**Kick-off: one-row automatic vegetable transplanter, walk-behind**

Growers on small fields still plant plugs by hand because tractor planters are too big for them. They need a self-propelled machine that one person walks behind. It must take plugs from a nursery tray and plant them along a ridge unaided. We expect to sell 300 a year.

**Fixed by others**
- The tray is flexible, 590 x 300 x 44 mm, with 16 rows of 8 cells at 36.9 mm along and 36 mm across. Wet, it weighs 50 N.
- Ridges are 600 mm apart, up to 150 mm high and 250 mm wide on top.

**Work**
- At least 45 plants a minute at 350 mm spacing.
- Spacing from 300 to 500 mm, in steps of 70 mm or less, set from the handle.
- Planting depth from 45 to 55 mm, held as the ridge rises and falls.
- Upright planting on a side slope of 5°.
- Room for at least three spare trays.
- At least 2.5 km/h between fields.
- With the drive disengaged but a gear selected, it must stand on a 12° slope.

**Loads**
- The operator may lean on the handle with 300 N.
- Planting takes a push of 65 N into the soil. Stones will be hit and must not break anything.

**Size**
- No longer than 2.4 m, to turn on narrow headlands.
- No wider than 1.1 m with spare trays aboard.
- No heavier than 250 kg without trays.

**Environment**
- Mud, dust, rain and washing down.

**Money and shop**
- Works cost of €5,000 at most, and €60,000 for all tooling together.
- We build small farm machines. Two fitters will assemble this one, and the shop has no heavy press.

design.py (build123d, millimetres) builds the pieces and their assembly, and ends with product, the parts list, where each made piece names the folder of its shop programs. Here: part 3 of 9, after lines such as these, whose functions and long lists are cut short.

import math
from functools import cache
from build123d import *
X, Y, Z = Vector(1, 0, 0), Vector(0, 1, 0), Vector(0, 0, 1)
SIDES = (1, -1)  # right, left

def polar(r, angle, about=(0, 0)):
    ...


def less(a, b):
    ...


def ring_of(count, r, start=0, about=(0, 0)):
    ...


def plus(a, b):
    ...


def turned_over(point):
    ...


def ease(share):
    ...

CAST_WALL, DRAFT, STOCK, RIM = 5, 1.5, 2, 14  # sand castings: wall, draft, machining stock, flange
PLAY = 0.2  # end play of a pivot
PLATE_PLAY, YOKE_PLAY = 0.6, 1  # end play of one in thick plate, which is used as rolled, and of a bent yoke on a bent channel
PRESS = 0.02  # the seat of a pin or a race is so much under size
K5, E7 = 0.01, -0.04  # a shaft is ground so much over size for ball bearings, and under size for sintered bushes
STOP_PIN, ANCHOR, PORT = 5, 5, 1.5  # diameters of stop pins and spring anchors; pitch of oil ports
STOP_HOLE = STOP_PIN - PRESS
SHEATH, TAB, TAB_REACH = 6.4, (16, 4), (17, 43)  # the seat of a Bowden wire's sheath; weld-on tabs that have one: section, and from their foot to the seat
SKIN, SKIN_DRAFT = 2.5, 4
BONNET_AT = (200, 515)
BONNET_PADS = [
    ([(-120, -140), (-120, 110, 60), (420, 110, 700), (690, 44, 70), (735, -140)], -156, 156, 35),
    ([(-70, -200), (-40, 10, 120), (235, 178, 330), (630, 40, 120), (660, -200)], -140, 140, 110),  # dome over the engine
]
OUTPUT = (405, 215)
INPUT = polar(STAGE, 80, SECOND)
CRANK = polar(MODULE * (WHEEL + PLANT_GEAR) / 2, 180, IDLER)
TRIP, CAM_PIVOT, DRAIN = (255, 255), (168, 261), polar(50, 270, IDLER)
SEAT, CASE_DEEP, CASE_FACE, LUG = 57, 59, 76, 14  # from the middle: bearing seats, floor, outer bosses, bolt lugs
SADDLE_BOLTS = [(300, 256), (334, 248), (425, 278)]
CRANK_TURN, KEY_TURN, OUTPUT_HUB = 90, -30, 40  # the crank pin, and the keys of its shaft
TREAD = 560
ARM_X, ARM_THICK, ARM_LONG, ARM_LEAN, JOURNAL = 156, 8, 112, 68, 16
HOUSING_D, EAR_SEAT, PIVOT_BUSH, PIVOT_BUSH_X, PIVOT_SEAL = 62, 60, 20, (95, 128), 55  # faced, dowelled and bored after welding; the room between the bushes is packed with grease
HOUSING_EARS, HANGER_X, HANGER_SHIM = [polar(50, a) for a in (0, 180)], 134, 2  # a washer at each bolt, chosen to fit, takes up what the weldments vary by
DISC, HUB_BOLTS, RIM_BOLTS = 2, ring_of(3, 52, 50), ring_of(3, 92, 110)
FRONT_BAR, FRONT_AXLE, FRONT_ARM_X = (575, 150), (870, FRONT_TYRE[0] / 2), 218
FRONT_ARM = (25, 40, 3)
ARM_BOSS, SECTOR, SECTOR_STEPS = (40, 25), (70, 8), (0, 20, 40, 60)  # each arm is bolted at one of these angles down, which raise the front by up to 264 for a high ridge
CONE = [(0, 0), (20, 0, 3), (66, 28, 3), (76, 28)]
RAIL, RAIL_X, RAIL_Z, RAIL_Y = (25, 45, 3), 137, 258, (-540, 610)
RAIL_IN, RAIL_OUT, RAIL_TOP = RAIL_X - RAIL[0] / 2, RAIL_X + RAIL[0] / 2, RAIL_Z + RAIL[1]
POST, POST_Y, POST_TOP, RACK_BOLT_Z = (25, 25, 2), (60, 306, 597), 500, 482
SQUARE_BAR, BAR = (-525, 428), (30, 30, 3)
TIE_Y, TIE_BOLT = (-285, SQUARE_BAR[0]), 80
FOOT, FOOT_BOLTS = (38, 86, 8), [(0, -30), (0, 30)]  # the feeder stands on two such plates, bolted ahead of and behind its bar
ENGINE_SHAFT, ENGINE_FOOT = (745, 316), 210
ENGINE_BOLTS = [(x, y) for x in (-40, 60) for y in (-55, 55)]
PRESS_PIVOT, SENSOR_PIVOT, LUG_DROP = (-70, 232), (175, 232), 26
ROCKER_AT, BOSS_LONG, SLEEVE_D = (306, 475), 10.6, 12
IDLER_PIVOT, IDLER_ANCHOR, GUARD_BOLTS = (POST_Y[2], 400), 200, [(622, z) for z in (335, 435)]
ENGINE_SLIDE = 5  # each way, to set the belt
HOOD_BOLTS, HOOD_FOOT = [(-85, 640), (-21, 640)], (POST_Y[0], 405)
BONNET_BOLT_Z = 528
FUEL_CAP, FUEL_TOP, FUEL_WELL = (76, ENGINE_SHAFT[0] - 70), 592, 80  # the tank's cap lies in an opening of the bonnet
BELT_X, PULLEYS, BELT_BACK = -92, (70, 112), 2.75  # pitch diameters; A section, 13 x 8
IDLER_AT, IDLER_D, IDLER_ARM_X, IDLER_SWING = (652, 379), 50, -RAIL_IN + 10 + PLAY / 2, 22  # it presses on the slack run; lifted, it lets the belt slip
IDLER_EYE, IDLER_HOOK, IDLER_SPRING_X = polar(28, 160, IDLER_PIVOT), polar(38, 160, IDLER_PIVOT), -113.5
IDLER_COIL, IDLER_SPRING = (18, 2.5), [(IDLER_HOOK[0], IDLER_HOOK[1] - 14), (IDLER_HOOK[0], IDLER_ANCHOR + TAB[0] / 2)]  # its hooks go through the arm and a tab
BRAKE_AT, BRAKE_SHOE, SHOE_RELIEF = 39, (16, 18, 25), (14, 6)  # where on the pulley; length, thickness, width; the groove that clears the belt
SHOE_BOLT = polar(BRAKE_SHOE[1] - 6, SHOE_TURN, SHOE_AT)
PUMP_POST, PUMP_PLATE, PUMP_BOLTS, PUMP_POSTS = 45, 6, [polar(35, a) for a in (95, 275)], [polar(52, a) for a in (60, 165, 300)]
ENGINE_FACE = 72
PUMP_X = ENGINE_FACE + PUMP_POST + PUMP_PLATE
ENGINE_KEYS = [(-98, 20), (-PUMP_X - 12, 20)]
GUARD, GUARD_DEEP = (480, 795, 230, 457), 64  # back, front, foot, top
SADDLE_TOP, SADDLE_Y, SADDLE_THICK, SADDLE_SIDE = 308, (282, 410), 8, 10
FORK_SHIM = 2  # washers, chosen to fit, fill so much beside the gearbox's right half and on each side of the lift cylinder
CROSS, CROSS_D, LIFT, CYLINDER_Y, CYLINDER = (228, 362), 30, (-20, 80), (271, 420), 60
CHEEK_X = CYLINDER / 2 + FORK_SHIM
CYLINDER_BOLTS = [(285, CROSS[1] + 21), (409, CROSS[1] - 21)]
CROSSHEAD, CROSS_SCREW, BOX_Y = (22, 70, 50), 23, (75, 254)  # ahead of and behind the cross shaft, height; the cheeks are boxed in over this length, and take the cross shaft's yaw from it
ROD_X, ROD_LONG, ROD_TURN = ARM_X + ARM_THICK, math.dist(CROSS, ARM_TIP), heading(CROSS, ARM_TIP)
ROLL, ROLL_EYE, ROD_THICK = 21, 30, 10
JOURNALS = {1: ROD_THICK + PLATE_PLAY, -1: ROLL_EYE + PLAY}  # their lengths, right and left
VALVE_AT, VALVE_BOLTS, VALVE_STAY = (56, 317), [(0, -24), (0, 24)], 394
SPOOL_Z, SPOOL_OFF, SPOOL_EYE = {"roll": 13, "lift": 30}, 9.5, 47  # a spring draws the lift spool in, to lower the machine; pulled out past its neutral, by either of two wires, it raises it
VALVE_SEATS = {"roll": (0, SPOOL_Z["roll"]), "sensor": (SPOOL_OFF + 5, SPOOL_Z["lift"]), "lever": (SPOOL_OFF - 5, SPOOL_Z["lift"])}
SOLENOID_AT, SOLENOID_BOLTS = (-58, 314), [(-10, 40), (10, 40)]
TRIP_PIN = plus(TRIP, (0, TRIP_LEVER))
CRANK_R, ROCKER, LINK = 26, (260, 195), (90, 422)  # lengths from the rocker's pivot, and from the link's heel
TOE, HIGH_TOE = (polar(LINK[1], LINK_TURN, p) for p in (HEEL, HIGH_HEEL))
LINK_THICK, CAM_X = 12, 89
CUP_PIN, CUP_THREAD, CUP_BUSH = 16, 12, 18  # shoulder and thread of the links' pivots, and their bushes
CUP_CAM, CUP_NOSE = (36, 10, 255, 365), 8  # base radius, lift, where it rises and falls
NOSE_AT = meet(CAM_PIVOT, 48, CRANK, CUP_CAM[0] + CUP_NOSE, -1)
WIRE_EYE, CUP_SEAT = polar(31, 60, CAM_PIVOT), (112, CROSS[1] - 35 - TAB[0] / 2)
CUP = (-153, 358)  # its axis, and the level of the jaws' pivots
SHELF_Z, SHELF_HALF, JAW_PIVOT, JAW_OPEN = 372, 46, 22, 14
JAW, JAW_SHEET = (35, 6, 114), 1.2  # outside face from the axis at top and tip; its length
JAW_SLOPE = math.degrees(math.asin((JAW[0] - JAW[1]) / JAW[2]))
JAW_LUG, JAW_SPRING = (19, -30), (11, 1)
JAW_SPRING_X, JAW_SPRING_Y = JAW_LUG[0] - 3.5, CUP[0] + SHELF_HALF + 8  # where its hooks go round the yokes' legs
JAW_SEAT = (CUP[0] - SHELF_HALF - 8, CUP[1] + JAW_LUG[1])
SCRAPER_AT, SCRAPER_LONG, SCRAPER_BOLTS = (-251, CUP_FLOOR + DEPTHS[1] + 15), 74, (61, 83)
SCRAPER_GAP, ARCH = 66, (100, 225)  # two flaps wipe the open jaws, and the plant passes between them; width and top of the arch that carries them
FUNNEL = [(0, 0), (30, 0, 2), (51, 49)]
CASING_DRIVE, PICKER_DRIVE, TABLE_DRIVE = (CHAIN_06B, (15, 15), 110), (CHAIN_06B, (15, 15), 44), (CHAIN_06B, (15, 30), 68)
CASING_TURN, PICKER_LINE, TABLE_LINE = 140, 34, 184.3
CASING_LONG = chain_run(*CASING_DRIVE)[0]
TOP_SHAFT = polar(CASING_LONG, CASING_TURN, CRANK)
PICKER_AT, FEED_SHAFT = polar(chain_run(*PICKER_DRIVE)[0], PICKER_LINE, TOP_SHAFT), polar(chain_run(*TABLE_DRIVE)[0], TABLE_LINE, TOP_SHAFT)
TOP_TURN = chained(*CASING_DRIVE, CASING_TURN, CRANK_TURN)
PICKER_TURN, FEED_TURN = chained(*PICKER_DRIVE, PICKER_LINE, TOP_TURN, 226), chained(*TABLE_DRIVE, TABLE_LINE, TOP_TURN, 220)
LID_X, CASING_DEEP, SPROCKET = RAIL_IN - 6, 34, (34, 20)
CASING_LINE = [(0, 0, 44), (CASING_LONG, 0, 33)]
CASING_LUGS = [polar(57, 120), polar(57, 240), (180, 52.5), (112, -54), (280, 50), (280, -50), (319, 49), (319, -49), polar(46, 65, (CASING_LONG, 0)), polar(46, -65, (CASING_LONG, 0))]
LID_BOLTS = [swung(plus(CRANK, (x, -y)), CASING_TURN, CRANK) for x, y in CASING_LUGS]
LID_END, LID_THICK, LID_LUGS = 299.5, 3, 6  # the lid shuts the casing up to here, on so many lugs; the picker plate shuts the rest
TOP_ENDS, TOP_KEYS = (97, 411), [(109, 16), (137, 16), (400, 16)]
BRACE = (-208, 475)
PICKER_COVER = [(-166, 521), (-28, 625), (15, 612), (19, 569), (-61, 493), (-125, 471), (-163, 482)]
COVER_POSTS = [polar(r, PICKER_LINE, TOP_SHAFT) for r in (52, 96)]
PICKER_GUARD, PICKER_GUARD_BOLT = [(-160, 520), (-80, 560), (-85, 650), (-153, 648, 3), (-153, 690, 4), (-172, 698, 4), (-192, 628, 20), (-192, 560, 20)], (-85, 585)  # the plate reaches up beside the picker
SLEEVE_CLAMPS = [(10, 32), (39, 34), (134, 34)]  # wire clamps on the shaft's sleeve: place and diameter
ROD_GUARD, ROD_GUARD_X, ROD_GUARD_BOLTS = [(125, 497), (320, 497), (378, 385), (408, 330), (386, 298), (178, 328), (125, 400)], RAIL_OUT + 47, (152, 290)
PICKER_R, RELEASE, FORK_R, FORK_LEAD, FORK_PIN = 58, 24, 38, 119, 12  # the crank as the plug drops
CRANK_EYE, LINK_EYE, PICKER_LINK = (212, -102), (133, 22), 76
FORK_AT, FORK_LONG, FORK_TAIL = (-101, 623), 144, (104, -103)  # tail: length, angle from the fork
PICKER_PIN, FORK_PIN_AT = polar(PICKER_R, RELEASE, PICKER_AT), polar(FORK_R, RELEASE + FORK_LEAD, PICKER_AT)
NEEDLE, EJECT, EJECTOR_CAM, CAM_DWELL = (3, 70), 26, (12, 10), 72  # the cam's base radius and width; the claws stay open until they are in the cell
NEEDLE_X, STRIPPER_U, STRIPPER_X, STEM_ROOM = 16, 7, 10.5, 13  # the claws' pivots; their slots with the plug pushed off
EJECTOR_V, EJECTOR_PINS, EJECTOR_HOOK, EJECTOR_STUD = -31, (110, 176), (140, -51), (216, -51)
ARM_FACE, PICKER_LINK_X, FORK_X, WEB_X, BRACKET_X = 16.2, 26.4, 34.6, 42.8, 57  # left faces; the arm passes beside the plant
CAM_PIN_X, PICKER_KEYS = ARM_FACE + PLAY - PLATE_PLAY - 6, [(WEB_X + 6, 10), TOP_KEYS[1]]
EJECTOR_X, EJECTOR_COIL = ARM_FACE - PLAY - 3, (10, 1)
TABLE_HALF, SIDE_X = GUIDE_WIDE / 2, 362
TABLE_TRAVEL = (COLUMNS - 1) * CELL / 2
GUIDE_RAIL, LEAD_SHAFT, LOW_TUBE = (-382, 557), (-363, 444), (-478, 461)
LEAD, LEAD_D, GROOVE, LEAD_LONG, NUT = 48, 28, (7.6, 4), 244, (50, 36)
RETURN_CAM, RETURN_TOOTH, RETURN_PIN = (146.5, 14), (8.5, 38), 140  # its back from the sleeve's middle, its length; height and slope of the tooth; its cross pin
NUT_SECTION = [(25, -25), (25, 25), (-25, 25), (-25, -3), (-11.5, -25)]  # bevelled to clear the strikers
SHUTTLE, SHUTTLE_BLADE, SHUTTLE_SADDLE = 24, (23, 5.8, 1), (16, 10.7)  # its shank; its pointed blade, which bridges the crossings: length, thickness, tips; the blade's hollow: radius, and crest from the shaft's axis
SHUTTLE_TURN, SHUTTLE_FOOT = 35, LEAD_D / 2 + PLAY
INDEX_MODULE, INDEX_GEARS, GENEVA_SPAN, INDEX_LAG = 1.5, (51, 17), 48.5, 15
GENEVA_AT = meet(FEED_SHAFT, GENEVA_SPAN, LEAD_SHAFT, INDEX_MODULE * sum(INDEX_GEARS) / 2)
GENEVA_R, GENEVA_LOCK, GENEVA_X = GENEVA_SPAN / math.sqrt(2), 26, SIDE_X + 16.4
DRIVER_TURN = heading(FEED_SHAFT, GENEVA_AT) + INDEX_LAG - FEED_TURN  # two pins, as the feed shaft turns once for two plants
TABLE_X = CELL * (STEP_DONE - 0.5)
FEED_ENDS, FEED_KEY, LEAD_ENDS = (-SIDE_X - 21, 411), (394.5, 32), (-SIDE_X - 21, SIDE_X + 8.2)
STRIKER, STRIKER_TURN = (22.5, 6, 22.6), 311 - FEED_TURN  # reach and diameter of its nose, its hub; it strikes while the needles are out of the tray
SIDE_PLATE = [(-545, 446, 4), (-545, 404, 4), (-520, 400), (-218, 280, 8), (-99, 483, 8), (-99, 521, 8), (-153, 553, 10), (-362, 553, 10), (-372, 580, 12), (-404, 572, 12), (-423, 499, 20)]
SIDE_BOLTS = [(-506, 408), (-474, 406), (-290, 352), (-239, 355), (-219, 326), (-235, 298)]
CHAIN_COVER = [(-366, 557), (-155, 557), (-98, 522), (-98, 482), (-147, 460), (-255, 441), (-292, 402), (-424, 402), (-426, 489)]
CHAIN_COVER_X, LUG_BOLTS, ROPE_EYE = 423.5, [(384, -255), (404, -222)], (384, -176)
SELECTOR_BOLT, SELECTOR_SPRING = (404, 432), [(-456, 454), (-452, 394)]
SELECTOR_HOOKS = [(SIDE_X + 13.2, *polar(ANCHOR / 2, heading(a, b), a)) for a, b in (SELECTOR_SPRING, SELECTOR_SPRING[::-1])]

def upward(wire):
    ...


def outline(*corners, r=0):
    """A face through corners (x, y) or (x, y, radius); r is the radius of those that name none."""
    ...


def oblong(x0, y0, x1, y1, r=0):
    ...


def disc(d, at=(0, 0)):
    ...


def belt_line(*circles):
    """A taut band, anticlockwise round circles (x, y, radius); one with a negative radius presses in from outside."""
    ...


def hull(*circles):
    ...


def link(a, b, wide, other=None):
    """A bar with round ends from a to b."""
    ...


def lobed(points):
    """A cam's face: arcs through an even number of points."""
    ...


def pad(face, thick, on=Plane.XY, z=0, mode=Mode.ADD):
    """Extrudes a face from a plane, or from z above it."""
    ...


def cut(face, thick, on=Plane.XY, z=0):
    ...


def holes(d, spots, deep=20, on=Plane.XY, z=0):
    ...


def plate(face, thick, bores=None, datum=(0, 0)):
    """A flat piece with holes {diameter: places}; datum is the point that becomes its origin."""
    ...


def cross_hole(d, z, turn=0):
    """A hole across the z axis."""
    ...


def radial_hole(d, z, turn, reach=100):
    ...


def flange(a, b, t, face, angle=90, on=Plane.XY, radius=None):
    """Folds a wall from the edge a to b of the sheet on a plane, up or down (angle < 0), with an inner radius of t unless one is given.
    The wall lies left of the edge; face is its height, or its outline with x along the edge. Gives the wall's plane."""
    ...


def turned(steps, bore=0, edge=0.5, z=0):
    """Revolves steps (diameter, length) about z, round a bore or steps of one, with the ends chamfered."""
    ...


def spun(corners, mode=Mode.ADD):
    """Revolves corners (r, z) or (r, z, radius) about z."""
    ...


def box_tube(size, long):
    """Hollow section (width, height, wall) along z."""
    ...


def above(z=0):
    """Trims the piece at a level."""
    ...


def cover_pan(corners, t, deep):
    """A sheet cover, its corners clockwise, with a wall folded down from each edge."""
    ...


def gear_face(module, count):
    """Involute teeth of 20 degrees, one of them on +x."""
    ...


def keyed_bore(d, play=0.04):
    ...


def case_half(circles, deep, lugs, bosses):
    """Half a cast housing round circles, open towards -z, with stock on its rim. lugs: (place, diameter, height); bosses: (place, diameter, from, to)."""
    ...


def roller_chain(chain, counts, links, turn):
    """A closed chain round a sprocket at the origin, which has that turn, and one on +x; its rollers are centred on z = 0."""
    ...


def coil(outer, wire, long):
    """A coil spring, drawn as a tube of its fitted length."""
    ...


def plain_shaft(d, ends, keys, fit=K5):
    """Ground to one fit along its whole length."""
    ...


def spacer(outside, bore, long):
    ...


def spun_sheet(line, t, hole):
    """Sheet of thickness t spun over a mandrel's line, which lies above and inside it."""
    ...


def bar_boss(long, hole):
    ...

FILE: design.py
@cache
def make_front_arm():
    long = math.dist(FRONT_BAR, FRONT_AXLE)
    with BuildPart() as arm:
        box_tube(FRONT_ARM, long + 20)
        holes(38.3, [(0, 0)], 40, Plane.YZ, -20)
        holes(20.2, [(0, long)], 40, Plane.YZ, -20)
        holes(SLEEVE_D + 0.2, [(0, SECTOR[0])], 40, Plane.YZ, -20)
    return arm.part


@cache
def make_front_stub():
    long = TREAD / 2 - CONE[-1][1] - DISC - FRONT_ARM_X + 16
    with BuildPart() as stub:
        turned([(20, long), (15.01, 2 * (CONE[-1][1] + DISC))])
        holes(8, [(0, 0)], 20, z=long + 2 * (CONE[-1][1] + DISC) - 20)
    return stub.part


@cache
def make_frame_rail():
    with BuildPart() as rail:
        box_tube(RAIL, RAIL_Y[1] - RAIL_Y[0])
    return rail.part


@cache
def make_frame_tie():
    with BuildPart() as tie:
        pad(oblong(-POST[0] / 2, -POST[1] / 2, POST[0] / 2, POST[1] / 2), 2 * RAIL_IN)  # solid, since bolts pull across it
        for way in SIDES:
            cross_hole(6.6, RAIL_IN + way * TIE_BOLT, 90)
    return tie.part


@cache
def make_post():
    with BuildPart() as post:
        box_tube(POST, POST_TOP - RAIL_TOP)
        cross_hole(SLEEVE_D + 0.2, RACK_BOLT_Z - RAIL_TOP)
    return post.part


@cache
def make_post_sleeve():
    with BuildPart() as sleeve:  # keeps the bolt from crushing the tube
        spacer(SLEEVE_D, 9, POST[0])
    return sleeve.part


@cache
def make_upright():
    with BuildPart() as post:
        box_tube(POST, SQUARE_BAR[1] - BAR[1] / 2 - 2 * FOOT[2] - RAIL_TOP)
    return post.part


@cache
def make_upright_cap():
    with BuildPart() as foot:
        plate(oblong(-FOOT[0] / 2, -FOOT[1] / 2, FOOT[0] / 2, FOOT[1] / 2, 8), FOOT[2], {9: FOOT_BOLTS})
    return foot.part


@cache
def make_hanger():
    top = RAIL_Z - OUTPUT[1]
    with BuildPart() as hanger:
        plate(outline((-72, top), (-68, -20, 10), (68, -20, 10), (72, top)) - link((0, 0), (0, -40), HOUSING_D + 1), 10, {10: HOUSING_EARS})
    return hanger.part


@cache
def make_cheek():
    corners = (510, RAIL_Z), (548, 122, 30), (602, 122, 30), (660, 190, 30), (850, 190, 8), (850, 222, 8), (720, 222, 20), (705, RAIL_Z - 2, 8), (RAIL_Y[1], RAIL_Z)
    with BuildPart() as cheek:
        plate(outline(*corners), 6, {25.6: [FRONT_BAR]}, FRONT_BAR)
    return cheek.part


@cache
def make_cheek_boss():
    with BuildPart() as boss:
        bar_boss(26, 12)
    return boss.part


def make_engine_plate():
    with BuildPart() as bed:
        plate(oblong(-HANGER_X, -85, HANGER_X, 95) - [link((x, y - ENGINE_SLIDE), (x, y + ENGINE_SLIDE), 9) for x, y in ENGINE_BOLTS], 5, {50: [(10, 0)]})
    return bed.part


@cache
def make_frame_lug():
    with BuildPart() as lug:
        plate(outline((-26, LUG_DROP), (-20, -30, 12), (20, -30, 12), (26, LUG_DROP)), 8, {8: [(0, 0)], STOP_HOLE: [(0, -19)]})
    return lug.part


def make_pivot_boss():
    with BuildPart() as boss:
        turned([(30, BOSS_LONG)], CUP_THREAD)
    return boss.part


def make_idler_bracket():
    with BuildPart() as bracket:
        plate(link((0, 0), (0, -24), 22), 10, {8: [(0, 0)]})
    return bracket.part


def make_guard_lug():
    (y, low), (_, high) = GUARD_BOLTS
    with BuildPart() as lug:
        plate(outline((POST_Y[2] + POST[1] / 2, low - 11), (y + 11, low - 11, 6), (y + 11, high + 11, 6), (POST_Y[2] + POST[1] / 2, high + 11)), 6, {6: GUARD_BOLTS}, GUARD_BOLTS[0])
    return lug.part


def make_hood_stay():
    with BuildPart() as stay:
        plate(link(plus(HOOD_FOOT, (0, -25)), HOOD_FOOT, 22) + link(HOOD_FOOT, HOOD_BOLTS[1], 22) + link(*HOOD_BOLTS, 22), 6, {6: HOOD_BOLTS}, HOOD_FOOT)
    return stay.part


def bonnet_wall(z):
    """How far the inside of the bonnet lies from the middle."""
    return BONNET_PADS[0][2] - SKIN - (z - BONNET_AT[1]) * math.tan(math.radians(SKIN_DRAFT))


@cache
def make_bonnet_tab():
    t, lean = 5, math.radians(SKIN_DRAFT)
    heel = bonnet_wall(POST_TOP + 2 * t) - 2 * t / math.cos(lean) - RAIL_X
    with BuildPart() as tab:
        pad(oblong(-POST[0] / 2, -POST[0] / 2, heel, POST[0] / 2), t)
        wall = flange((heel, POST[0] / 2), (heel, -POST[0] / 2), t, 30, 90 + SKIN_DRAFT)
        holes(5, [(POST[0] / 2, wall.to_local_coords(Vector(bonnet_wall(BONNET_BOLT_Z) - RAIL_X, 0, BONNET_BOLT_Z - POST_TOP)).Y)], t, wall)
    return tab.part


def make_engine():
    high = ENGINE_SHAFT[1] - ENGINE_FOOT
    with BuildPart() as engine:
        pad(oblong(-55, -72, 75, 72, 8), 24)
        pad(outline((-78, 20, 20), (78, 20, 20), (78, 185, 45), (-78, 185, 45)), 146, Plane.YZ, -ENGINE_FACE)  # crankcase and reduction
        for k in range(9):  # cylinder and its fins
            pad(oblong(-42, -40, 42, 40, 12) if k % 2 else oblong(-52, -50, 52, 50, 14), 9, Plane(origin=(0, 50, high + 30), x_dir=X, z_dir=(0, *polar(1, 30))), 9 * k)
        pad(disc(196, (0, high + 6)), 30, Plane.YZ, 74)  # fan cowl
        pad(disc(140, (0, high + 6)), 22, Plane.YZ, 104)  # recoil starter
        pad(outline((-105, 180, 15), (20, 180, 15), (20, 290, 30), (-105, 290, 30)), 190, Plane.YZ, -70)  # tank
        pad(disc(40, less(FUEL_CAP, (0, ENGINE_SHAFT[0]))), FUEL_TOP - ENGINE_FOOT - 290, z=290)  # its neck and cap
        pad(disc(48, less(FUEL_CAP, (0, ENGINE_SHAFT[0]))), 16, z=FUEL_TOP - ENGINE_FOOT - 16)
        pad(oblong(48, 40, 118, 130, 12), 90, z=175)  # air cleaner
        pad(disc(70, (75, 235)), 110, Plane.YZ, -68)  # silencer
        holes(8, ENGINE_BOLTS, 18)
        holes(18.1, [(0, high)], 30, Plane.YZ, -ENGINE_FACE)
        holes(6, [plus((0, high), p) for p in PUMP_POSTS], 10, Plane.YZ, -ENGINE_FACE)
    return engine.part


def make_engine_shaft():
    with BuildPart() as shaft:
        plain_shaft(18, (-PUMP_X - 24, -42), ENGINE_KEYS)
    return shaft.part


def vee(pitch):
    """A belt's section (radius, z), or with its back and foot moved, a groove's."""
    return lambda up: (pitch / 2 + up, 5.5 + up * math.tan(math.radians(20)))


@cache
def make_pulley(pitch, bore):
    (r0, w0), (r1, w1) = vee(pitch)(3.3), vee(pitch)(-9)
    with BuildPart() as pulley:
        spun([(0, -10), (r0, -10), (r0, -w0), (r1, -w1), (r1, w1), (r0, w0), (r0, 10), (17, 10), (17, 22), (0, 22)])
        cut(keyed_bore(bore), 32, z=-10)
        radial_hole(5, 16, 90)
    return pulley.part


def make_belt():
    path = belt_line((*less(INPUT, ENGINE_SHAFT), PULLEYS[1] / 2), (0, 0, PULLEYS[0] / 2), (*less(IDLER_AT, ENGINE_SHAFT), -IDLER_D / 2 - BELT_BACK))
    back, foot = vee(0)(BELT_BACK), vee(0)(BELT_BACK - 8)
    with BuildPart() as belt:
        for edge in path.edges():
            onward = (edge % 0) * (1 if Face(path).is_inside(edge @ 0 + Z.cross(edge % 0)) else -1)
            section = Plane(origin=edge @ 0, x_dir=onward.cross(Z), z_dir=onward) * outline(foot, back, (back[0], -back[1]), (foot[0], -foot[1]))
            sweep(section, path=edge)
    return belt.part


def make_idler():
    with BuildPart() as idler:
        turned([(16, 5), (IDLER_D, 20)], 10)
    return idler.part


def make_idler_arm():
    with BuildPart() as arm:
        face = link(IDLER_PIVOT, IDLER_AT, 28, 22) + link(IDLER_PIVOT, IDLER_HOOK, 28, 14) + link(IDLER_PIVOT, SHOE_BOLT, 28, 20)
        plate(face, 8, {12: [IDLER_PIVOT], 8: [IDLER_AT], 6: [SHOE_BOLT], 5: [IDLER_EYE, IDLER_HOOK]}, IDLER_PIVOT)
    return arm.part


@cache
def make_brake_shoe():
    """About its bolt, with its face towards -x."""
    long, thick, wide = BRAKE_SHOE
    with BuildPart() as shoe:
        plate(oblong(6 - thick, -long / 2, 6, long / 2, 2), wide, {6.6: [(0, 0)]})
        (groove, deep), middle = SHOE_RELIEF, BELT_X - IDLER_ARM_X - 8
        cut(oblong(-thick, -long, 6 - thick + deep, long), groove, z=middle - groove / 2)
    return shoe.part


def make_idler_spring():
    with BuildPart() as spring:
        coil(*IDLER_COIL, math.dist(*IDLER_SPRING))
    return spring.part


def make_belt_guard():
    (back, front, foot, top), t, post = GUARD, 1.5, POST_Y[2]
    with BuildPart() as guard:  # its walls also keep the slack belt in the grooves
        plate(outline((back, RAIL_TOP + 2), (RAIL_Y[1] + 4, RAIL_TOP + 2), (RAIL_Y[1] + 4, foot, 6), (front, foot), (front, top), (back, top)) - Pos(*ENGINE_SHAFT) * oblong(-31 - ENGINE_SLIDE, -29, 31 + ENGINE_SLIDE, 29, 18), t, {6.6: GUARD_BOLTS})
        for a, b in (((front, foot + 1), (front, top - 1)), ((front - 1, top), (post + 16, top)), ((post - 42, top), (back + 1, top))):
            flange(b, a, t, GUARD_DEEP)
    return guard.part


def make_pump():
    with BuildPart() as pump:
        plate(link(*PUMP_BOLTS, 18) + disc(58), 8, {6.6: PUMP_BOLTS})
        pad(oblong(-28, -26, 28, 26, 18), 50, z=8)
        holes(28.1, [(0, 0)], 26)
    return pump.part


def make_pump_sleeve():
    with BuildPart() as sleeve:
        pad(disc(28) - keyed_bore(18), 25.6)
    return sleeve.part


@cache
def make_pump_plate():
    bolts = [turned_over(p) for p in PUMP_BOLTS]
    with BuildPart() as carrier:  # it goes with the engine when the belt is set
        plate(hull(*[(*p, 12) for p in PUMP_POSTS]) + link(*bolts, 22), PUMP_PLATE, {6.6: PUMP_POSTS, 6: bolts, 24: [(0, 0)]})
    return carrier.part


def make_saddle():
    y0, y1 = SADDLE_Y
    with BuildPart() as saddle:
        plate(oblong(-CASE_FACE, y0, CASE_FACE + FORK_SHIM, y1), SADDLE_THICK, {d: [plus(at, p) for p in spots] for d, at, spots in ((6, VALVE_AT, VALVE_BOLTS), (4, SOLENOID_AT, SOLENOID_BOLTS))}, (0, y0))
    return saddle.part


@cache
def make_saddle_side():
    corners = (SADDLE_Y[0], SADDLE_TOP), (SADDLE_Y[0], 243, 10), (346, 232, 10), (347, 264, 6), (439, 264, 10), (439, 290, 10), (SADDLE_Y[1], SADDLE_TOP)
    with BuildPart() as side_plate:
        plate(outline(*corners), SADDLE_SIDE, {9: SADDLE_BOLTS}, SADDLE_BOLTS[0])
    return side_plate.part


@cache
def make_cylinder_cheek():
    ends, z = [(CROSS[0] - travel, CROSS[1]) for travel in LIFT], CROSS[1]
    corners = (BOX_Y[0] - 4, z - 35, 6), (SADDLE_Y[0] - 16, z - 35, 10), (SADDLE_Y[0], SADDLE_TOP), (SADDLE_Y[1], SADDLE_TOP), (CYLINDER_Y[1], z - 32, 10), (CYLINDER_Y[1], z + 35, 10), (BOX_Y[0] - 4, z + 35, 6)
    with BuildPart() as cheek:
        plate(outline(*corners) - link(*ends, CROSS_D + 0.6), 6, {9: CYLINDER_BOLTS}, CROSS)
    return cheek.part


@cache
def make_box_plate():
    with BuildPart() as tie:
        plate(oblong(-CHEEK_X, BOX_Y[0], CHEEK_X, BOX_Y[1]), 6, {10: [(0, CROSS[0])], 7: [(CROSS_SCREW, CROSS[0])]}, (0, CROSS[0]))  # the holes pass the cross shaft's pin and the crosshead's set screw
    return tie.part


def crosshead_plan():
    (ahead, behind, _), half = CROSSHEAD, CHEEK_X - 0.25
    return outline((-half, -behind), (half, -behind), (half, ahead), (15.2, ahead), (15.2, -30, 10.5), (-15.2, -30, 10.5), (-15.2, ahead), (-half, ahead), r=2)


def make_crosshead():
    with BuildPart() as block:
        pad(crosshead_plan(), CROSSHEAD[2], z=-CROSSHEAD[2] / 2)
        cross_hole(CROSS_D + 0.05, 0)
        holes(5, [(CROSS_SCREW, 0)], CROSSHEAD[2] / 2)
    return block.part


def make_lift_cylinder():
    half, long = CYLINDER / 2, CYLINDER_Y[1] - CYLINDER_Y[0]
    with BuildPart() as barrel:
        pad(oblong(-half, -half, half, half, 3), long, Plane.XZ, -long)
        holes(25.1, [(0, 0)], 134, Plane.XZ, -134)
        for x in (12, -half):
            holes(8, [less(p, (CYLINDER_Y[0], CROSS[1])) for p in CYLINDER_BOLTS], 18, Plane.YZ, x)
    return barrel.part


def make_lift_piston():
    with BuildPart() as rod:
        pad(disc(42), 30, z=-15)
        pad(disc(25), 150, Plane.YZ)
        holes(CROSS_D + 0.05, [(0, 0)], 40, z=-20)
        cross_hole(6, 0, 90)
    return rod.part

def make_cross_shaft():
    with BuildPart() as shaft:
        turned([(JOURNAL - 0.05, JOURNALS[-1]), (CROSS_D, 2 * ROD_X), (JOURNAL - 0.05, JOURNALS[1])], z=-ROD_X - JOURNALS[-1])
        for z in (-ROD_X - JOURNALS[-1], ROD_X + JOURNALS[1] - 20):
            holes(8, [(0, 0)], 20, z=z)
        cross_hole(6, 0, 90)
    return shaft.part


def arm_journal(way):
    long = ARM_THICK + JOURNALS[way]
    with BuildPart() as pin:
        turned([(JOURNAL - 0.05, long)])
        holes(8, [(0, 0)], 16, z=long - 16)
    return pin.part


def make_right_journal():
    return arm_journal(1)


def make_left_journal():
    return arm_journal(-1)


def make_lift_rod():
    with BuildPart() as rod:
        plate(link((0, 0), (ROD_LONG, 0), 32), ROD_THICK, {JOURNAL: [(0, 0), (ROD_LONG, 0)]})
    return rod.part


def make_roll_cylinder():
    with BuildPart() as barrel:
        pad(disc(28), ROLL_EYE, z=-ROLL_EYE / 2)
        pad(disc(20), 20, Plane.YZ)
        pad(disc(40), 112, Plane.YZ, 18)
        holes(16.1, [(0, 0)], 100, Plane.YZ, 38)
        holes(JOURNAL, [(0, 0)], 40, z=-20)
    return barrel.part


def make_roll_piston():
    with BuildPart() as rod:
        pad(disc(28), ROLL_EYE, z=-ROLL_EYE / 2)
        pad(disc(16), 135, Plane.YZ, -135)
        holes(JOURNAL, [(0, 0)], 40, z=-20)
    return rod.part


def make_valve_block():
    with BuildPart() as block:
        plate(oblong(-16, -32, 16, 32, 3), 42, {6.6: VALVE_BOLTS})
        pad(disc(10, (0, SPOOL_Z["roll"])), 20, Plane.XZ, -52)
        holes(10.04, [(SPOOL_OFF, SPOOL_Z["lift"])], 50, Plane.XZ, -32)
        reach = VALVE_STAY - VALVE_AT[1]
        pad(oblong(-8, 30, 16, reach), 4)  # the seats of its wires' sheaths
        plate_at = Plane.XZ.offset(-reach - TAB[1])
        pad(outline((-8, 0), (22, 0), (22, 38, 4), (-8, 38, 4)), TAB[1], plate_at)
        holes(SHEATH, list(VALVE_SEATS.values()), TAB[1], plate_at)
    return block.part


def make_lift_spool():
    with BuildPart() as spool:
        pad(disc(10), SPOOL_EYE + 23, Plane.XZ, -SPOOL_EYE - 5)
        holes(4, [(SPOOL_EYE, 0)], 20, Plane.YZ, -10)
    return spool.part


def sheath_tab(reach):
    """Its foot lies on the x axis."""
    half = TAB[0] / 2
    with BuildPart() as tab:
        plate(outline((-half, 0), (half, 0), (half, reach + half, 6), (-half, reach + half, 6)), TAB[1], {SHEATH: [(0, reach)]})
    return tab.part


@cache
def make_sheath_tab():
    return sheath_tab(TAB_REACH[0])


@cache
def make_long_sheath_tab():
    return sheath_tab(TAB_REACH[1])


def make_solenoid():
    with BuildPart() as frame:
        plate(oblong(-19, -32, 19, 48), 2, {4.5: SOLENOID_BOLTS})
        pad(oblong(-19, -32, 19, 32), 32)
        holes(14.1, [(0, TRIP_PIN[1] - SADDLE_TOP)], 46, Plane.XZ, -14)
    return frame.part


def make_solenoid_plunger():
    with BuildPart() as plunger:
        pad(disc(14), SOLENOID_AT[1] + 14 - TRIP_PIN[0] + 7, Plane.YZ, -7)
        cut(link((0, -1), (0, 0.2), 4.2), 20, z=-10)
    return plunger.part


def make_cup_cam():
    base, lift, rise, fall = CUP_CAM
    with BuildPart() as cam:
        plate(lobed([polar(base + lift * (ease((a - rise) / 40) - ease((a - fall) / 45)), a) for a in range(rise - 195, rise + 165, 5)]) - Rot(0, 0, KEY_TURN - CRANK_TURN) * keyed_bore(20, -0.06), 12, {CUP_THREAD: [(CRANK_R, 0)]})
    return cam.part


def make_cup_lever():
    with BuildPart() as lever:
        plate(link(CAM_PIVOT, NOSE_AT, 2 * CUP_NOSE + 4, 2 * CUP_NOSE) + link(CAM_PIVOT, WIRE_EYE, 2 * CUP_NOSE + 4, 16), 6, {10: [CAM_PIVOT], 6.4: [WIRE_EYE]}, CAM_PIVOT)
    return lever.part


def make_lower_link():
    with BuildPart() as bar:
        plate(hull((0, 0, 14), (LINK[0], 0, 19)) + hull((LINK[0], 0, 19), (LINK[1], 0, 15)), LINK_THICK, {CUP_THREAD: [(0, 0)], CUP_BUSH: [(x, 0) for x in LINK]})
    return bar.part


def make_upper_link():
    with BuildPart() as bar:
        plate(link((0, 0), (LINK[1], 0), 16) + disc(28) + disc(30, (LINK[1], 0)), LINK_THICK, {CUP_THREAD: [(0, 0)], CUP_BUSH: [(LINK[1], 0)]})
    return bar.part


def make_rocker():
    with BuildPart() as bar:
        plate(link((0, 0), (ROCKER[0], 0), 30), LINK_THICK, {CUP_BUSH: [(x, 0) for x in (0, *ROCKER)]})
    return bar.part


def make_carrier():
    back = CUP[0] - SHELF_HALF
    corners = (back - 17, SHELF_Z + 9, 6), (*plus(JAW_SEAT, (-9, -8)), 7), (*plus(TOE, (15, -15)), 13), (*plus(HIGH_TOE, (15, 18)), 13)
    with BuildPart() as carrier:  # it also seats the sheath of the wire that opens the jaws
        plate(outline(*corners), LINK_THICK, {CUP_THREAD: [TOE, HIGH_TOE], SHEATH: [JAW_SEAT]}, TOE)
    return carrier.part


def make_cup_shelf():
    t, half, root = 3, 36, LINK_THICK - CAM_X
    with BuildPart() as shelf:  # a channel, welded to the carrier along its web and both its walls
        plate(outline((root, -SHELF_HALF), (half, -SHELF_HALF), (half + 6, 0), (half, SHELF_HALF), (root, SHELF_HALF)), t, {56: [(0, 0)]})
        for way in SIDES:
            start, end = (root, half)[::way]
            wall = flange((start, way * SHELF_HALF), (end, way * SHELF_HALF), t, SHELF_Z - CUP[1] + 5, -90)
            holes(6, [(abs(x * JAW_PIVOT - start), SHELF_Z - t - CUP[1]) for x in SIDES], t, wall)
    return shelf.part


def make_funnel():
    with BuildPart() as funnel:
        spun_sheet(FUNNEL, 1, 54)
    return funnel.part


def jaw_plane():
    """The right jaw's outside face, from the cup's axis at the level of the pivots."""
    return Plane(origin=(JAW[0], 0, 0), x_dir=-Y, z_dir=Vector(-1, 0, 0).rotate(Axis.Y, JAW_SLOPE))


@cache
def make_jaw():
    t, sine = JAW_SHEET, math.sin(math.radians(JAW_SLOPE))
    fold = math.degrees(math.acos(sine ** 2 + (1 - sine ** 2) / 2))
    top, tip = (r * math.tan(math.radians(30)) - 2 * t * math.tan(math.radians(fold / 2)) for r in JAW[:2])
    with BuildPart() as jaw:
        pad(outline((-top, 0), (-tip, -JAW[2]), (tip, -JAW[2]), (top, 0)), t)
        long = math.dist((top, 0), (tip, -JAW[2]))
        flange((top, 0), (tip, -JAW[2]), t, outline((0, 0), (long, 0), (long, 2 * tip + 0.2), (11, 2 * top - 1.8)), fold)
        flange((-tip, -JAW[2]), (-top, 0), t, outline((0, 0), (long, 0), (long - 11, 2 * top - 1.8), (0, 2 * tip + 0.2)), fold)
    return jaw.part


@cache
def make_jaw_yoke():
    t, (low, high) = 3, (-48, -22)
    half = SHELF_HALF + t + YOKE_PLAY / 2
    with BuildPart() as yoke:
        pad(oblong(-half, low, half, high), t, z=-t)
        for way in SIDES:  # one leg has a tooth and the other a gap, so that the jaws open together
            start, end = (high, low)[::way]
            flat = lambda x, z: (way * (start - (p := jaw_plane().to_local_coords(Vector(x, 0, z))).Y), p.Z - t)
            pivot, tooth, lug = flat(JAW_PIVOT, 0), flat(0, 0), flat(*JAW_LUG)
            leg = outline(*[(way * (start - y), z) for y, z in ((high, 0), (low, 0), (low, 3), (low + 10, 7), (-4, 15), (-4, 3))]) + disc(18, pivot)
            leg += link(pivot, tooth, 6) + disc(10, tooth) if way > 0 else link(pivot, flat(2, 0), 18, 20) - link(flat(1.5, 0), flat(-20, 0), 10.8) - outline(flat(-3, 20), flat(-3, -20), flat(-20, -20), flat(-20, 20))
            wall = flange((way * half, start), (way * half, end), t, leg.face(), on=Plane.XY.offset(-t))
            holes(8.2, [pivot], t, wall)
            holes(3, [lug], t, wall)
    return yoke.part


def make_jaw_spring():
    with BuildPart() as spring:
        coil(*JAW_SPRING, 2 * JAW_SPRING_X)
    return spring.part


def make_scraper_arm():
    t, half = 3, TIE_BOLT + 14
    deep, wide, crown = RAIL_Z - SCRAPER_AT[1] - 3 * t, half - ARCH[0] / 2, RAIL_Z - ARCH[1] - 2 * t
    with BuildPart() as arm:
        plate(oblong(-half, -13, half, 10), t, {6.6: [(s * TIE_BOLT, 0) for s in SIDES]})
        legs = outline((0, 0), (2 * half, 0), (2 * half, deep), (2 * half - wide, deep), (2 * half - wide, crown, 25), (wide, crown, 25), (wide, deep), (0, deep))
        leg = flange((-half, 10), (half, 10), t, legs, -90)
        for start in (0, 2 * half - wide):
            foot = flange((start, deep), (start + wide, deep), t, 26, 90, leg)
            holes(6.6, [(x - ARCH[0] / 2, SCRAPER_AT[0] - TIE_Y[0] - 10 - 3 * t) for x in SCRAPER_BOLTS], t, foot)
    return arm.part


@cache
def make_scraper():
    (inner, outer), lip = SCRAPER_BOLTS, SCRAPER_GAP / 2
    with BuildPart() as flap:
        plate(outline((inner - 11, -12), (outer + 11, -12), (outer + 11, 14), (inner + 10, 14), (inner, SCRAPER_LONG), (lip, SCRAPER_LONG), (lip, 30), r=4), 3, {6.6: [(x, 0) for x in SCRAPER_BOLTS]}, (0, 0))
    return flap.part


@cache
def make_scraper_clamp():
    inner, outer = SCRAPER_BOLTS
    with BuildPart() as bar:
        plate(oblong(inner - 11, -10, outer + 11, 10, 4), 6, {6: [(x, 0) for x in SCRAPER_BOLTS]})
    return bar.part


@cache
def planting_casing_casting():
    with BuildPart() as casting:
        case_half(CASING_LINE, CASING_DEEP, [(p, 17, LUG) for p in CASING_LUGS], [((0, 0), 88, CASING_DEEP, LID_X - CASE_FACE + STOCK)])
    return casting.part


def make_planting_casing():
    with BuildPart() as casing:
        add(planting_casing_casting())
        above()
        cut(disc(200), 5, z=LID_X - CASE_FACE)
        holes(6, CASING_LUGS, LUG)
        holes(6.6, ring_of(3, 35), 20, z=CASING_DEEP - 1)
        holes(24, [(0, 0), (CASING_LONG, 0)], 20, z=CASING_DEEP - 1)
    return casing.part


def chain_06b(drive, line, turn):
    with BuildPart() as chain:
        roller_chain(*drive, turn - line)
    return chain.part


def make_casing_chain():
    return chain_06b(CASING_DRIVE, CASING_TURN, CRANK_TURN)


def make_picker_chain():
    return chain_06b(PICKER_DRIVE, PICKER_LINE, TOP_TURN)


def make_top_shaft():
    with BuildPart() as shaft:
        plain_shaft(15, TOP_ENDS, TOP_KEYS, E7)
    return shaft.part


def lid_face(way):
    """What covers the casing below (-1) or above (1) the joint of lid and picker plate."""
    half = Pos(*CRANK) * Rot(0, 0, CASING_TURN) * oblong(LID_END + way * 0.1, -100, LID_END + way * 400, 100)
    return hull((*CRANK, 54), (*TOP_SHAFT, 43)).fuse(*[disc(19, p) for p in LID_BOLTS]) & half


def make_casing_lid():
    with BuildPart() as lid:
        plate(lid_face(-1).face(), LID_THICK, {6.6: LID_BOLTS[:LID_LUGS]}, TOP_SHAFT)
    return lid.part


def make_picker_plate():
    head = hull((*TOP_SHAFT, 40), (*PICKER_AT, 27), (*HOOD_BOLTS[1], 11), (*HOOD_BOLTS[0], 11)) + link(TOP_SHAFT, BRACE, 60, 30) + outline(*PICKER_GUARD)
    with BuildPart() as lid_plate:
        plate((lid_face(1).face() + head).face(), RAIL_IN - LID_X, {6.6: LID_BOLTS[LID_LUGS:], 19: [TOP_SHAFT], 28.3: [PICKER_AT], 6: [*HOOD_BOLTS, *COVER_POSTS, PICKER_GUARD_BOLT], 9: [BRACE]}, TOP_SHAFT)
    return lid_plate.part


def make_picker_housing():
    long = RAIL_IN - BRACKET_X
    with BuildPart() as tube:
        turned([(28, long)], [(19, 12), (16, long - 24), (19, 12)])
    return tube.part


def make_fork_bracket():
    with BuildPart() as bracket:
        plate(link(PICKER_AT, FORK_AT, 44, 34), 5, {28.3: [PICKER_AT], 20.3: [FORK_AT]}, PICKER_AT)
    return bracket.part


def make_fork_boss():
    with BuildPart() as boss:
        turned([(20, 20)], 14)
    return boss.part


def make_picker_shaft():
    with BuildPart() as shaft:
        plain_shaft(15, (WEB_X, 147), PICKER_KEYS, E7)
    return shaft.part


def make_picker_crank():
    pin = polar(FORK_R, RELEASE + FORK_LEAD - PICKER_TURN)
    with BuildPart() as crank:
        plate(link((0, 0), pin, 38) - keyed_bore(15), 12, {FORK_PIN + 0.2: [pin]})
        radial_hole(5, 6, 90)
    return crank.part


def make_fork_pin():
    with BuildPart() as pin:
        turned([(FORK_PIN, WEB_X + 11 - PICKER_LINK_X)])
        cross_hole(4, 4)
    return pin.part


def make_return_crank():
    pin = (0, -math.dist(FORK_PIN_AT, PICKER_PIN))
    with BuildPart() as crank:  # pinned on, so that the fork's roller can be renewed
        plate(link((0, 0), pin, 28), 8, {FORK_PIN - PRESS: [(0, 0)], 12.2: [pin]})
        cross_hole(4, 4)
    return crank.part


def make_arm_pin():
    with BuildPart() as pin:
        pad(disc(12), PICKER_LINK_X + 7 - CAM_PIN_X + 5, z=-5)
        cross_hole(4, 0)
    return pin.part


def make_ejector_cam():
    base, wide = EJECTOR_CAM
    with BuildPart() as cam:
        plate(hull((0, 0, base), *[(*polar(base + EJECT - 6, a), 6) for a in (90, 90 + CAM_DWELL)]), wide, {12.1: [(0, 0)]})
        cross_hole(4, 4)
    return cam.part


def make_picker_fork():
    tail = polar(*FORK_TAIL)
    with BuildPart() as lever:
        bar = outline((0, -10), (44, -19), (FORK_LONG, -19, 6), (FORK_LONG, 19, 6), (44, 19), (0, 10)) + link((0, 0), tail, 28, 22)
        plate(bar - link((53, 0), (2 * FORK_LONG, 0), FORK_PIN + 4.2), 8, {8: [(0, 0)], 14: [tail]})
    return lever.part


def make_picker_link():
    with BuildPart() as bar:
        plate(link((0, 0), (PICKER_LINK, 0), 18), 8, {6: [(0, 0), (PICKER_LINK, 0)]})
    return bar.part


def make_picker_arm():
    guides, root = [(u, EJECTOR_V) for u in EJECTOR_PINS], (LINK_EYE[0], EJECTOR_V)
    with BuildPart() as arm:
        frame = oblong(NEEDLE[1] + 5, EJECTOR_V - 8, EJECTOR_PINS[1], EJECTOR_V + 12) + link(root, LINK_EYE, 18, 22) + hull((*root, 8), (*CRANK_EYE, 14), (*EJECTOR_STUD, 8), (*guides[1], 12))
        plate(frame - disc(26, (190, -62)), 10, {16: [CRANK_EYE], 14: [LINK_EYE], 6: guides, 3: [EJECTOR_STUD]})
    return arm.part


def make_needle_block():
    """Its y runs against v; it is open towards the plant's leaves."""
    face, inner, outer, back = NEEDLE[0] / 2 + PLAY / 2, NEEDLE_X - 5, NEEDLE_X + 5, -EJECTOR_V - 4
    with BuildPart() as block:
        pad(outline((-outer, face), (-inner, face), (-inner, back - 9, 5), (inner, back - 9, 5), (inner, face), (ARM_FACE + 10, face), (ARM_FACE + 10, back), (-outer, back, 6)), 10, z=-5)
        holes(6, [(s * NEEDLE_X, 0) for s in SIDES], 12, Plane.XZ, -face - 12)
    return block.part


@cache
def make_needle():
    """About its pivot, with its point towards -y."""
    thick, long = NEEDLE
    half = thick / 2
    with BuildPart() as needle:
        plate(disc(14) + outline((-half, 0), (-half, 5 - long), (0, -long - 0.5, 0.3), (half, 5 - long), (half, 0)), thick, {8.02: [(0, 0)]})
    return needle.part


def make_ejector():
    (u, v), shoe, end, w = EJECTOR_HOOK, CRANK_EYE[0] - EJECTOR_CAM[0] - EJECT - 0.02, EJECTOR_PINS[1] + 10, EJECTOR_V
    with BuildPart() as ejector:
        foot = (112, w - 9, 6), (shoe - 16, CRANK_EYE[1] - 4, 20), (shoe - 12, CRANK_EYE[1] - 38, 3), (shoe, CRANK_EYE[1] - 38, 3), (shoe, CRANK_EYE[1] + 38, 3), (u, v - 9, 3), (u, w - 9, 3)
        stem = (end, w - 9, 3), (end, w + 9, 3), (NEEDLE[1] + 7, w + 9, 2), (NEEDLE[1] + 7, w + 3), (36, w + 3, 6), (STRIPPER_U + 1, -5), (STRIPPER_U + 1, -13), (33, w - 4, 10), (NEEDLE[1], w - 9, 20)
        plate(outline(*foot, *stem) - [link((p - EJECT, w), (p, w), 8.2) for p in EJECTOR_PINS], 3, {3: [(u - 5, v)]})
    return ejector.part


def make_stripper():
    half, slot = ARM_FACE - PLAY, NEEDLE[0] / 2 + 0.5
    with BuildPart() as stripper:  # open towards the next row, so that it passes round the stem
        claws = [oblong(s * STRIPPER_X - slot, -slot, s * STRIPPER_X + slot, slot) for s in SIDES]
        pad(oblong(-half, -5, half, 14, 1.5) - link((0, 1), (0, -20), STEM_ROOM) - claws, 2, z=-1)
    return stripper.part


def make_ejector_spring():
    with BuildPart() as spring:
        coil(*EJECTOR_COIL, EJECTOR_STUD[0] - EJECTOR_HOOK[0] - ANCHOR / 2)
    return spring.part


def make_picker_cover():
    with BuildPart() as cover:
        cover_pan([less(p, TOP_SHAFT) for p in PICKER_COVER], 1.5, 28)
        for d, spots in ((18, [TOP_SHAFT]), (24, [PICKER_AT]), (6.6, COVER_POSTS)):
            holes(d, [less(p, TOP_SHAFT) for p in spots])
    return cover.part


@cache
def make_rod_guard():
    with BuildPart() as guard:  # over the cross shaft and the lift rod
        cover_pan([less(p, ROD_GUARD[0]) for p in ROD_GUARD], 1.5, 12)
        holes(6.6, [less((y, RACK_BOLT_Z), ROD_GUARD[0]) for y in ROD_GUARD_BOLTS])
    return guard.part


def make_shaft_sleeve():
    with BuildPart() as sleeve:
        turned([(32, 14), (28, 8), (36, 14), (34, 160)], 14.6)
        for z, d in SLEEVE_CLAMPS:
            pad(disc(d + 3) - disc(d - 1), 2, z=z)
    return sleeve.part


@cache
def make_side_plate():
    with BuildPart() as side_plate:
        face = outline(*SIDE_PLATE) - link((-498, 421), (-444, 430), 9)
        plate(face, 6, {19: [TOP_SHAFT, FEED_SHAFT, LEAD_SHAFT], 9: [GUIDE_RAIL], 6: [GENEVA_AT, *SIDE_BOLTS], 3: SELECTOR_SPRING}, SQUARE_BAR)
    return side_plate.part


def make_square_bar():
    with BuildPart() as bar:
        box_tube(BAR, 2 * SIDE_X)
    return bar.part


def make_low_tube():
    with BuildPart() as tube:
        spacer(22, 18, 2 * SIDE_X)
    return tube.part


def make_brace():
    with BuildPart() as bar:
        turned([(20, SIDE_X - RAIL_IN)], edge=1)
        holes(8, [(0, 0)], 20)
    return bar.part


def make_cover_lug():
    with BuildPart() as lug:
        plate(outline((SIDE_X + 6, -270), (416, -270, 5), (416, -162, 5), (SIDE_X + 6, -162)), 8, {6: LUG_BOLTS + [ROPE_EYE]}, LUG_BOLTS[0])
    return lug.part


def make_guide_rail():
    with BuildPart() as rail:
        turned([(20, 2 * SIDE_X)], edge=1, z=-SIDE_X)
        for z in (-SIDE_X, SIDE_X - 20):
            holes(8, [(0, 0)], 20, z=z)
    return rail.part


@cache
def make_rail_sleeve():
    with BuildPart() as sleeve:
        spacer(28, 20.2, SIDE_X - TABLE_HALF - TABLE_TRAVEL - 24)  # the table stops against it
        radial_hole(5, 12, 90)
    return sleeve.part


def make_feed_shaft():
    with BuildPart() as shaft:
        plain_shaft(15, FEED_ENDS, [FEED_KEY], E7)
        for way in SIDES:
            cross_hole(4, way * TABLE_TRAVEL, STRIKER_TURN)
    return shaft.part


@cache
def make_striker():
    reach, nose, hub = STRIKER
    with BuildPart() as cam:  # its shank trails, so that only the nose meets the peg, and squarely
        plate((link((0, 0), (0, reach), hub, nose) & oblong(-hub, 0, -0.5, reach)) + disc(hub) + disc(nose, (0, reach)), 12, {15.1: [(0, 0)]})
        cross_hole(4, 6)
    return cam.part


def make_lead_shaft():
    with BuildPart() as shaft:
        turned([(15 + E7, LEAD_ENDS[1] - LEAD_ENDS[0]), (10, 18)], z=LEAD_ENDS[0])
        for z in (LEAD - TABLE_X, LEAD_ENDS[1] + 13, *(-TABLE_X + way * RETURN_PIN for way in SIDES)):
            cross_hole(4, z, 90)
    return shaft.part


def make_lead_sleeve():
    r, (wide, deep) = LEAD_D / 2, GROOVE
    with BuildPart() as sleeve:
        spacer(LEAD_D, 2 * (r - deep) - 1, LEAD_LONG)
        for hand, start, root in ((1, 70, r - deep), (-1, 110, r - deep - 0.05)):  # a right-hand and a left-hand groove cross each other
            section = Plane.XZ * oblong(r - deep - 1.5, -wide / 2, r + 1, wide / 2)
            turn = Solid.sweep(section, Wire([Edge.make_helix(LEAD, LEAD, r, lefthand=hand < 0)]), is_frenet=True)
            for k in range(-2, LEAD_LONG // LEAD + 1):
                add(Pos(0, 0, LEAD_LONG / 2 % LEAD + (k + hand * start / 360) * LEAD) * Rot(0, 0, start) * turn, mode=Mode.SUBTRACT)
            spacer(2 * root, 15.1, LEAD_LONG)
        cross_hole(4, LEAD_LONG / 2 + LEAD, 90)
    return sleeve.part


@cache
def make_return_cam():
    base, (high, slope) = RETURN_CAM[1], RETURN_TOOTH
    half = high / math.tan(math.radians(slope))
    with BuildPart() as cam:
        spacer(LEAD_D, 15.1, base + high)
        cut(oblong(-4, -20, 20, 20), high, z=base)
        cut(outline((-20, base), (-half, base, 4), (0, base + high), (half, base, 4), (20, base), (20, 40), (-20, 40)), 20, Plane.YZ, -20)
        cross_hole(4, RETURN_CAM[0] - RETURN_PIN, 90)
    return cam.part


def make_lead_nut():
    with BuildPart() as nut:
        pad(outline(*NUT_SECTION) - disc(LEAD_D + 0.2), NUT[1], z=-NUT[1] / 2)
        radial_hole(SHUTTLE, 0, 0)
        holes(6, [(s * 18, 0) for s in SIDES], 12, Plane.YZ, NUT[0] / 2 - 12)
    return nut.part


def shuttle_blade():
    """The blade's plan, pointed at both ends."""
    long, thick, tip = SHUTTLE_BLADE
    flanks = [Edge.make_three_point_arc((s * tip / 2, -long / 2), (s * thick / 2, 0), (s * tip / 2, long / 2)) for s in SIDES]
    return upward(Wire(flanks + [Edge.make_line((-tip / 2, s * long / 2), (tip / 2, s * long / 2)) for s in SIDES]))


def shuttle_blank():
    with BuildPart(mode=Mode.PRIVATE) as blank:
        turned([(SHUTTLE - 0.06, NUT[0] / 2 - 4)], edge=0.2, z=4)
    return blank.part


@cache
def make_shuttle():
    """Its z runs out from the lead shaft's axis."""
    r, crest = SHUTTLE_SADDLE
    with BuildPart() as shuttle:
        add(shuttle_blank())
        cut(disc(2 * SHUTTLE) - shuttle_blade(), SHUTTLE_FOOT)
        holes(2 * r, [(0, crest - r)], SHUTTLE, Plane.YZ, -SHUTTLE / 2)
    return shuttle.part


@cache
def make_bellows():
    long, folds = SIDE_X - NUT[1] / 2, 17
    wave = [(23.5 if k % 2 else 16.5, long * k / (2 * folds)) for k in range(2 * folds + 1)]
    with BuildPart() as bellows:
        spun(wave + [(r - 1.8, z) for r, z in wave[::-1]])
    return bellows.part


def make_index_pinion():
    with BuildPart() as gear:
        pad(gear_face(INDEX_MODULE, INDEX_GEARS[1]), 8)
        pad(disc(16), 18)
        holes(10.04, [(0, 0)])
        cross_hole(4, 13, 90)
    return gear.part


def make_index_gear():
    with BuildPart() as gear:
        pad(gear_face(INDEX_MODULE, INDEX_GEARS[0]), 8, z=2)
        pad(disc(18.04), 16)
        holes(10, [(0, 0)])
    return gear.part


def make_geneva_wheel():
    with BuildPart() as wheel:
        slots = [link(polar(GENEVA_SPAN - GENEVA_R - 0.3, a), polar(50, a), 6.4) for a in (45, 135, 225, 315)]
        plate(disc(2 * GENEVA_R) - slots - [disc(2 * GENEVA_LOCK + 0.4, p) for p in ring_of(4, GENEVA_SPAN)], 6, {18: [(0, 0)]})
    return wheel.part


def make_locking_disc():
    with BuildPart() as lock:
        plate(disc(2 * GENEVA_LOCK) - [disc(2 * GENEVA_R + 2, p) for p in ring_of(2, GENEVA_SPAN, DRIVER_TURN)] - keyed_bore(15), 6)
    return lock.part


def make_geneva_crank():
    pins = ring_of(2, GENEVA_R, DRIVER_TURN)
    with BuildPart() as crank:
        plate(link((0, 0), pins[0], 28, 11) + link((0, 0), pins[1], 28, 11) - keyed_bore(15), 6, {6 - PRESS: pins})
    return crank.part


def make_driver_spacer():
    with BuildPart() as tube:
        spacer(17.2, 15.2, 8)
    return tube.part


def make_table_chain():
    return chain_06b(TABLE_DRIVE, TABLE_LINE, TOP_TURN)


def make_chain_cover():
    with BuildPart() as cover:
        walls = cover_pan([less(p, TOP_SHAFT) for p in CHAIN_COVER], 1.5, CHAIN_COVER_X - SIDE_X - 7)
        holes(24, [(0, 0)])
        for wall, spots in ((walls[0], [(*less((y, 0), TOP_SHAFT), x) for x, y in LUG_BOLTS + [ROPE_EYE]]), (walls[7], [(*less((CHAIN_COVER[7][0] - 3.7, SELECTOR_BOLT[1]), TOP_SHAFT), SELECTOR_BOLT[0])])):
            holes(6.6, [tuple(wall.to_local_coords(Vector(y, z, x - CHAIN_COVER_X)))[:2] for y, z, x in spots], 1.5, wall)
    return cover.part


def make_selector_plate():
    with BuildPart() as tag:
        plate(outline((-24, -8, 10), (20, -8, 6), (20, 68, 4), (-24, 68, 4)), 2, {6.6: [(0, 0)]})
    return tag.part


def make_selector_tab():
    with BuildPart() as tab:  # set for 128 cells; the 200-cell gears are left out
        plate(outline((-9, -7, 5), (18, -7, 5), (18, 92, 6), (3, 92, 6), (3, 60), (-9, 20)), 2, {6.6: [(0, 0)]})
    return tab.part


def make_selector_spring():
    with BuildPart() as spring:  # hangs idle between two posts, since the 200-cell change-over that it loads is left out
        coil(14, 1.6, math.dist(*SELECTOR_HOOKS))
    return spring.part


def make_rope_eye():
    with BuildPart() as eye:
        turned([(6, 10), (13, 4)], z=-10)
        with Locations(Pos(0, 0, 16.5) * Rot(0, 0, 30) * Rot(90, 0, 0)):
            Torus(13.5, 2.5)
    return eye.part
